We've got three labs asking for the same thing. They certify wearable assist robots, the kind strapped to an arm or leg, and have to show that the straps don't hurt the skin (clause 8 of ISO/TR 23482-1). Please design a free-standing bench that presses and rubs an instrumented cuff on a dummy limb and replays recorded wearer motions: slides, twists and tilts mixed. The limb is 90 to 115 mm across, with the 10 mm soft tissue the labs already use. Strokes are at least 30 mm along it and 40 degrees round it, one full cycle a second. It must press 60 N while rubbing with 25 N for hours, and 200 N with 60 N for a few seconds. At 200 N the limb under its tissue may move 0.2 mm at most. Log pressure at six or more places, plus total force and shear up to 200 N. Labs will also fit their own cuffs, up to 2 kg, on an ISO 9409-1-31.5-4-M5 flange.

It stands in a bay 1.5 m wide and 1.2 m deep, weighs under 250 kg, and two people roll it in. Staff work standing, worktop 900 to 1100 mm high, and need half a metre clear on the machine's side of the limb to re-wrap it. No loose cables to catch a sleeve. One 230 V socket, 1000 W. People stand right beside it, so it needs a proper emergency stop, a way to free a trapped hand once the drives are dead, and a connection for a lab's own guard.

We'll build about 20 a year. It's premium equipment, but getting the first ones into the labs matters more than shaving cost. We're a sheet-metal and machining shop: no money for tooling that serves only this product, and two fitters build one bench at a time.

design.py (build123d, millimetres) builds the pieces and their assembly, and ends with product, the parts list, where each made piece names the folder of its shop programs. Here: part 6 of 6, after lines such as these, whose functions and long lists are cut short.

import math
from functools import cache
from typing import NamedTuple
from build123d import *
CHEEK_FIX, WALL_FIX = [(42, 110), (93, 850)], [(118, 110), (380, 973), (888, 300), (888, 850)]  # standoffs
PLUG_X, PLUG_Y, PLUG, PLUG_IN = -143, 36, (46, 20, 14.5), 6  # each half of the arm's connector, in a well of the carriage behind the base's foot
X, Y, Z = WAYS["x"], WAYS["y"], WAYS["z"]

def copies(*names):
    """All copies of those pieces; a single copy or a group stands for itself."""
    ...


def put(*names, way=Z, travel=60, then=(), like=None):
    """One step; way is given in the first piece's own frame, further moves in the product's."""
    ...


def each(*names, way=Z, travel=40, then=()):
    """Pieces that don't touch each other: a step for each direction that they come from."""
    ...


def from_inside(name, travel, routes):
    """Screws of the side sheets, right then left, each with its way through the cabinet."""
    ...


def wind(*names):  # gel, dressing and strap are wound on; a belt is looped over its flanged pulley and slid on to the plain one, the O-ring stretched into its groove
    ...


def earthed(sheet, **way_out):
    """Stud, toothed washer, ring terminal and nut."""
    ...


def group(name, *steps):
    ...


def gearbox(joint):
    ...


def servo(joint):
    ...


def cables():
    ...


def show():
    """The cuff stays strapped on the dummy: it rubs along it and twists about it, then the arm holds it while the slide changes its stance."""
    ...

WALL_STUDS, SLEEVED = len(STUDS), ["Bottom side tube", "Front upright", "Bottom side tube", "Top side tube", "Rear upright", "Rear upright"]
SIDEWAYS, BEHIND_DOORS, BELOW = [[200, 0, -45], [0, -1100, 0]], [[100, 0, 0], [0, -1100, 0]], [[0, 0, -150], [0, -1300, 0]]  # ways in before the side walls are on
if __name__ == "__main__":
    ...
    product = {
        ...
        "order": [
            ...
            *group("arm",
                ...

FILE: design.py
                   put(*gearbox("J6")), each("J6 flange screw"), put("J6 input screw, thread lock"), put("Slip ring stator"), each("Slip ring screw, thread lock"), put("@tool flange", like="J6 flexspline"), each("J6 output screw"),
                   put("Flange dowel"), put("Force sensor body", "Force sensor plate"), each("Sensor screw"), put("@cuff", like="J6 flexspline"), each("Cuff screw, thread lock", travel=25, then=[[0, 0, 70]])),
            *[step for k in (1, 2) for step in group(f"drive post {k}", put(f"Drive post-{k}"), put(f"Post flange-{k}"))],
            *group("carriage", put("Carriage"), *[put(f"@drive post {k}", like="Carriage", way=-Z) for k in (1, 2)], each("Post flange screw", travel=150), each("Base dowel"),
                   put("Trunk socket"), each("Connector screw"), put("@arm", like="Base"), each("Base screw", travel=160),  # in service a ratchet reaches these under the carriage
                   put("Arm connector", way=Y, travel=PLUG_IN + 2, then=[[0, 0, 40]]), put("Connector hatch"), each("Hatch screw")),
            *group("fixed end", put("Fixed support", "Fixed bearing"), put("Slide buffer", way=Y)),
            *group("screw drive", put("Ball screw", "Ball nut"), put("Nut bracket", way=Y, travel=680), each("Nut screw", travel=200), put("@fixed end", like="Fixed support", way=-Y, travel=80), put("Lock nut"),
                   put("Floating support", "Floating bearing", way=Y)),
            *group("slide motor", put("Slide motor bracket"), put(*servo("Slide"), way=-Z), each("Slide motor screw")),
            *[step for k, name in enumerate(("Chain arm", "Chain tray")) for step in group(
                name, put(name), each(*copies("Chain nut")[2 * k:][:2]), put(f"Chain end-{k + 1}"), each(*copies("Chain screw")[2 * k:][:2]))],
            *group("bed", put("Bed"), each("Limit switch"), each("Switch screw"), *[put(copies(name)[-1], travel=15) for name in ("Toothed washer", "Earth tag", "Bed earth screw")]),
            *group("floor", put("Floor"), each("Floor nut")),
            *group("breaker", put("Breaker bracket"), each("Breaker box nut"), put("Breaker box", "Breaker"), each("Breaker box screw", travel=80)),
            *group("shelf", put("Shelf"), each("Shelf nut"), put("Computer"), each("Computer screw"), put("@breaker", like="Shelf"), each("Breaker bracket screw")),
            *group("electrics", put("Electrical plate"), each("Plate nut"), earthed("Electrical plate"), put("Top hat rail"), put("Wire duct"), each("Mains filter", "Slide drive", "Earth bar"), each("Device screw", travel=150),
                   each("Drive supply", "Terminal strip", "Contactor", "Safety relay", "Power supply", "Battery")),
            *group("console", put("Door frame"), each("Lower pivot block", "Upper pivot block", "Stay block", way=X), put("Sill", way=-Z), put("Console floor"), put("Mullion", way=X), put("Console nose", way=-X), put("Console deck"),
                   put("Right cheek", way=-Y), put("Left cheek", way=Y), each(*copies("Standoff")[:2 * len(CHEEK_FIX)], way=-Z), earthed("Console floor", then=[[200, 0, 0]]), put("Door seal", way=-X), each("Stay pad", way=-Z),
                   each("Brake release button"), each(*copies("Panel nut")[4:], travel=36, then=[[200, 0, 0]])),
            *[step for k in (1, 2) for step in group(f"vent panel {k}", put(f"Vent panel-{k}"), earthed(f"Vent panel-{k}"))],
            *[step for k, (side, way) in enumerate((("Right", Y), ("Left", -Y))) for step in group(
                f"{side} wall", put(f"{side} wall"), each(*copies("Weld stud")[k * WALL_STUDS:][:WALL_STUDS]), each(*copies("Standoff")[2 * len(CHEEK_FIX) + k * len(WALL_FIX):][:len(WALL_FIX)], way=-Z), earthed(f"{side} wall"),
                put(f"{side} strip", way=way), put(f"@vent panel {k + 1}", like="Vent panel", way=way), put(f"Skirt-{k + 1}", way=way), each(*copies("Wall nut")[k * WALL_STUDS:][:WALL_STUDS]))],
            *[step for k, side in enumerate(("Right", "Left"), 1) for step in group(
                f"{side} door", put(f"{side} door"), earthed(f"{side} door"), each(*copies("Stay stud")[2 * k - 2:][:2], way=-Z, travel=15), put(f"Latch housing-{k}", f"Latch handle-{k}", way=-Z), put(f"Latch bracket-{k}"), put(f"Latch screw-{k}"))],
            *group("post", put("Post foot"), put("Post"), put("Post screw")),
            *group("rear panel", put("Rear panel"), *[put(f"Fan frame-{k}", f"Fan rotor-{k}") for k in (1, 2)], each("Fan screw"), put("Mains inlet"), each("Inlet screw"), each("Inlet nut"), put("Inlet boot", way=-Z), put("Radio receiver"), put("Panel nut-4"),
                   put("Guard socket"), put("Guard socket nut"), put("Guard cap"), earthed("Rear panel")),

            *put("Bottom side tube-1"), *each("Bottom cross tube"), *put("Bottom side tube-2", way=X), *each("Front upright", "Rear upright"), *each("Top side tube", way=Y), *each("Bed tube", "Rear top tube", way=X, travel=60),
            *each("Frame sleeve", "Bed sleeve", "Tube plug", "Rivet nut", travel=50),
            *each("Castor plate", way=-Z), *[step for k in range(1, 5) for step in put(f"Castor body-{k}", f"Castor wheel-{k}", f"Castor foot-{k}", way=X, travel=150)], *[step for k in range(4) for step in each(*copies("Castor screw")[k::4], travel=11, then=[[0, 150 * (1 if k % 2 == 0 else -1), 0]])],
            *put("@floor", like="Floor", travel=5, then=[[-950, 0, 0]]), *each("Floor screw"), *put("Arm controller", way=-X, travel=700), *each("Controller screw, thread lock"), *put("@shelf", like="Shelf", way=-X, travel=600), *each("Shelf screw"),
            *put("@electrics", like="Floor", way=-X, travel=30, then=[[0, -1300, 0]]), *each("Plate screw"), *put("@bed", like="Bed", travel=100), *each("Bed screw", travel=70),
            *put("@console", like="Sill", way=-X, travel=150), *from_inside("Console screw", 140, [[[0, 0, -60], [-200, 0, 0]], [[100, 0, 0], [0, 0, -400], [900, 0, 0]]]), *put("Worktop"), *each("Worktop washer"), *each("Worktop screw"),
            *put("Touchscreen case", "Touchscreen glass"), *each("Screen nut", travel=15, then=SIDEWAYS), *each("Power button", "USB port"), *put("Emergency stop body", "Emergency stop head"), *each(*copies("Panel nut")[:3], travel=50, then=SIDEWAYS),
            *each("Rail"), *each("Rail screw"), *[step for k in (2, 1, 4, 3) for step in put(f"Rail block-{k}", f"Block end cap-{2 * k - 1}", f"Block end cap-{2 * k}", way=-Y, travel=450)], *each("Rail stop"), *each("Stop screw", travel=60), *each("Stop pad", way=-Z),
            *put("@post", like="Post"), *each("Foot screw", then=BELOW), *[step for k in (1, 2) for step in put(f"Brush holder-{k}", f"Brush-{k}", like="Bed")],
            *put("Dummy core", travel=200), *each("Core set screw"), *wind("Gel", "Dressing"),
            *put("@carriage", like="Carriage", travel=200), *each("Block screw"), *each("Hole cap"),
            *put("@screw drive", like="Bed", way=-Z, travel=100, then=[[0, -1300, 0]]), *each("Pinch screw", then=BELOW), *each("Hanger screw", travel=70, then=BELOW),  # its supports are tightened with the carriage at each end
            *put("Coupling", way=-Z, then=BELOW), *put("@slide motor", like="Bed", way=-Y, travel=40, then=BELOW), *each("Motor hanger screw", travel=100),
            *put("@Chain arm", like="Bed", way=-Z, then=[[0, -800, 0]]), *each("Chain arm screw"), *put("@Chain tray", like="Bed", way=-Z, then=[[0, 600, 0]]), *each("Tray screw", then=BELOW),
            *each("Pivot washer"), *put("@Right door", like="Right door", way=-X), *put("@Left door", like="Left door", way=-X),
            *[step for k, screw in enumerate(copies("Pivot screw, thread lock")) for step in put(screw, travel=40, then=[[200, 0, 0], [0, 200 if k > 1 else -200, 0]])], *each("Latch tongue", then=BEHIND_DOORS), *each("Tongue screw, thread lock", then=BEHIND_DOORS),
            *put("Right stay", travel=30, then=[[300, 0, 0], [0, -400, 0]]), *put("Left stay", travel=30, then=[[300, 0, 0], [0, 400, 0]]), *each("Stay nut"),
            *put("@Right wall", like="Right wall", way=X, travel=12, then=[[0, -80, 0]]), *put("@Left wall", like="Left wall", way=X, travel=12, then=[[0, 80, 0]]), *from_inside("Wall screw", 140, [[[0, 0, -60], [-200, 0, 0]], [[0, 0, -510], [600, 0, 0]], [[80, 0, 0]], [[80, 0, 0]]]),
            *put("@rear panel", like="Rear panel", way=X), *each("Rear screw"),
        ],
        # Supply: 230 V 10 A at the inlet -> breaker, in its box behind the right door -> filter -> terminal strip. From the strip, 230 V goes to the 24 V 5 A supply, and through two poles
        #   of both contactors in series to the 48 V 12.5 A supply (2.6 A) and the slide drive (1 A). All but the breaker lies behind the plate, which faces the screwed rear panel.
        # 24 V, 5 A: computer 1.5 A (it starts with the mains), touchscreen 0.6 A, fans 0.32 A, safety relay with both contactor coils 0.4 A, logic of the arm controller 0.4 A,
        #   logic of the slide drive with its limit switches 0.2 A. Through the third poles of both contactors: the arm's brakes 1.1 A and the slide's 0.3 A. 5 V from the computer: port, receiver.
        # Battery: it charges with 0.1 A, which makes 4.9 A in all. Its output feeds the logic of both drives and the release buttons, 2 A at most with all brakes open.
        #   The safety relay isn't on it, so a power cut drops the relay, and the drives stay off until they are switched on again.
        # Arm controller: six drives on the 48 V rail, six brake outputs at 24 V, six two-wire encoder inputs at 9 V and the sensor input at 5 V. One loom of seven cores a motor, whose screen
        #   bonds its case: phases of J2 12 A peak on 0.75 mm2, of J1 and J3 7 A on 0.5 mm2, of J4 to J6 2.5 A on 0.14 mm2, as are all brakes and encoders; four cores for the force sensor.
        #   They run through the energy chain and a drive post to the trunk socket under the carriage's hatch. Its 53 contacts: 18 phases, 24 for brakes and encoders, 4 for the sensor, 7 screens.
        #   The looms fill 44% of the post, 42% of the J1 bush and 40% of the J4 tube. They are made up on the bench and drawn in with their plugs and inserts on, the thickest first.
        #   The supply takes no current back: what the arm feeds into the rail as it brakes or sinks goes to the controller's chopper, which opens at 54 V.
        # Slide drive: motor (6.5 A peak), brake and encoder by the orange cable; the two limit switches by their own leads. Green data cables link computer, controller and drive.
        # Stop button: two channels to the safety relay. Its contacts take safe torque off, in two channels, to the arm controller and the slide drive, and drop both contactors, which cut
        #   the drives' supply and the brakes' 24 V, so that all brakes close. The power button switches the drives on again: it resets the relay through both contactors' mirror contacts.
        # Guard socket: four pins put a guard's two contacts in series with the stop's channels; the other four stay free. Until a closed guard is connected, the relay stays off.
        # Brake release: one button for the slide, one for the arm. While it is held, it feeds the battery's 24 V from ahead of the contactors, by the strip and the blue cables, to that drive's brake input
        #   and sets its release input. The brakes open with the drives' supply cut, the arm's in pulses, and slide or arm can be pushed away by hand; the arm is held as it is let go.
        # Earth: from the inlet to a stud on the electrical plate and one on the rear panel; from the plate's bar to the slide drive, the arm controller, the strip (for both supplies),
        #   a screw in the bed, and a stud on the console, each door, each wall and each vent panel. The plate's screws earth the frame, toothed washers the worktop, the orange cable the slide's motor.
        # Tool: the force sensor is wired to the controller through the slip ring on J6, and works with any cuff. It passes 5 V on to this cuff's board (0.2 A: 0.12 to run, the rest to charge),
        #   which reads the eight pressure sensors by ribbon and sends by radio to the receiver; the 3.7 V cell runs the cuff when it is off the arm.
        "cables": cables(),
        "show": show(),
        "spec": {"grams": 215000, "volts": 230, "watts": 1000, "loads": [{"on": "Dummy core-1", "newtons": 200, "way": [0, -1, 0]}]},  # the mass is an estimate
    }
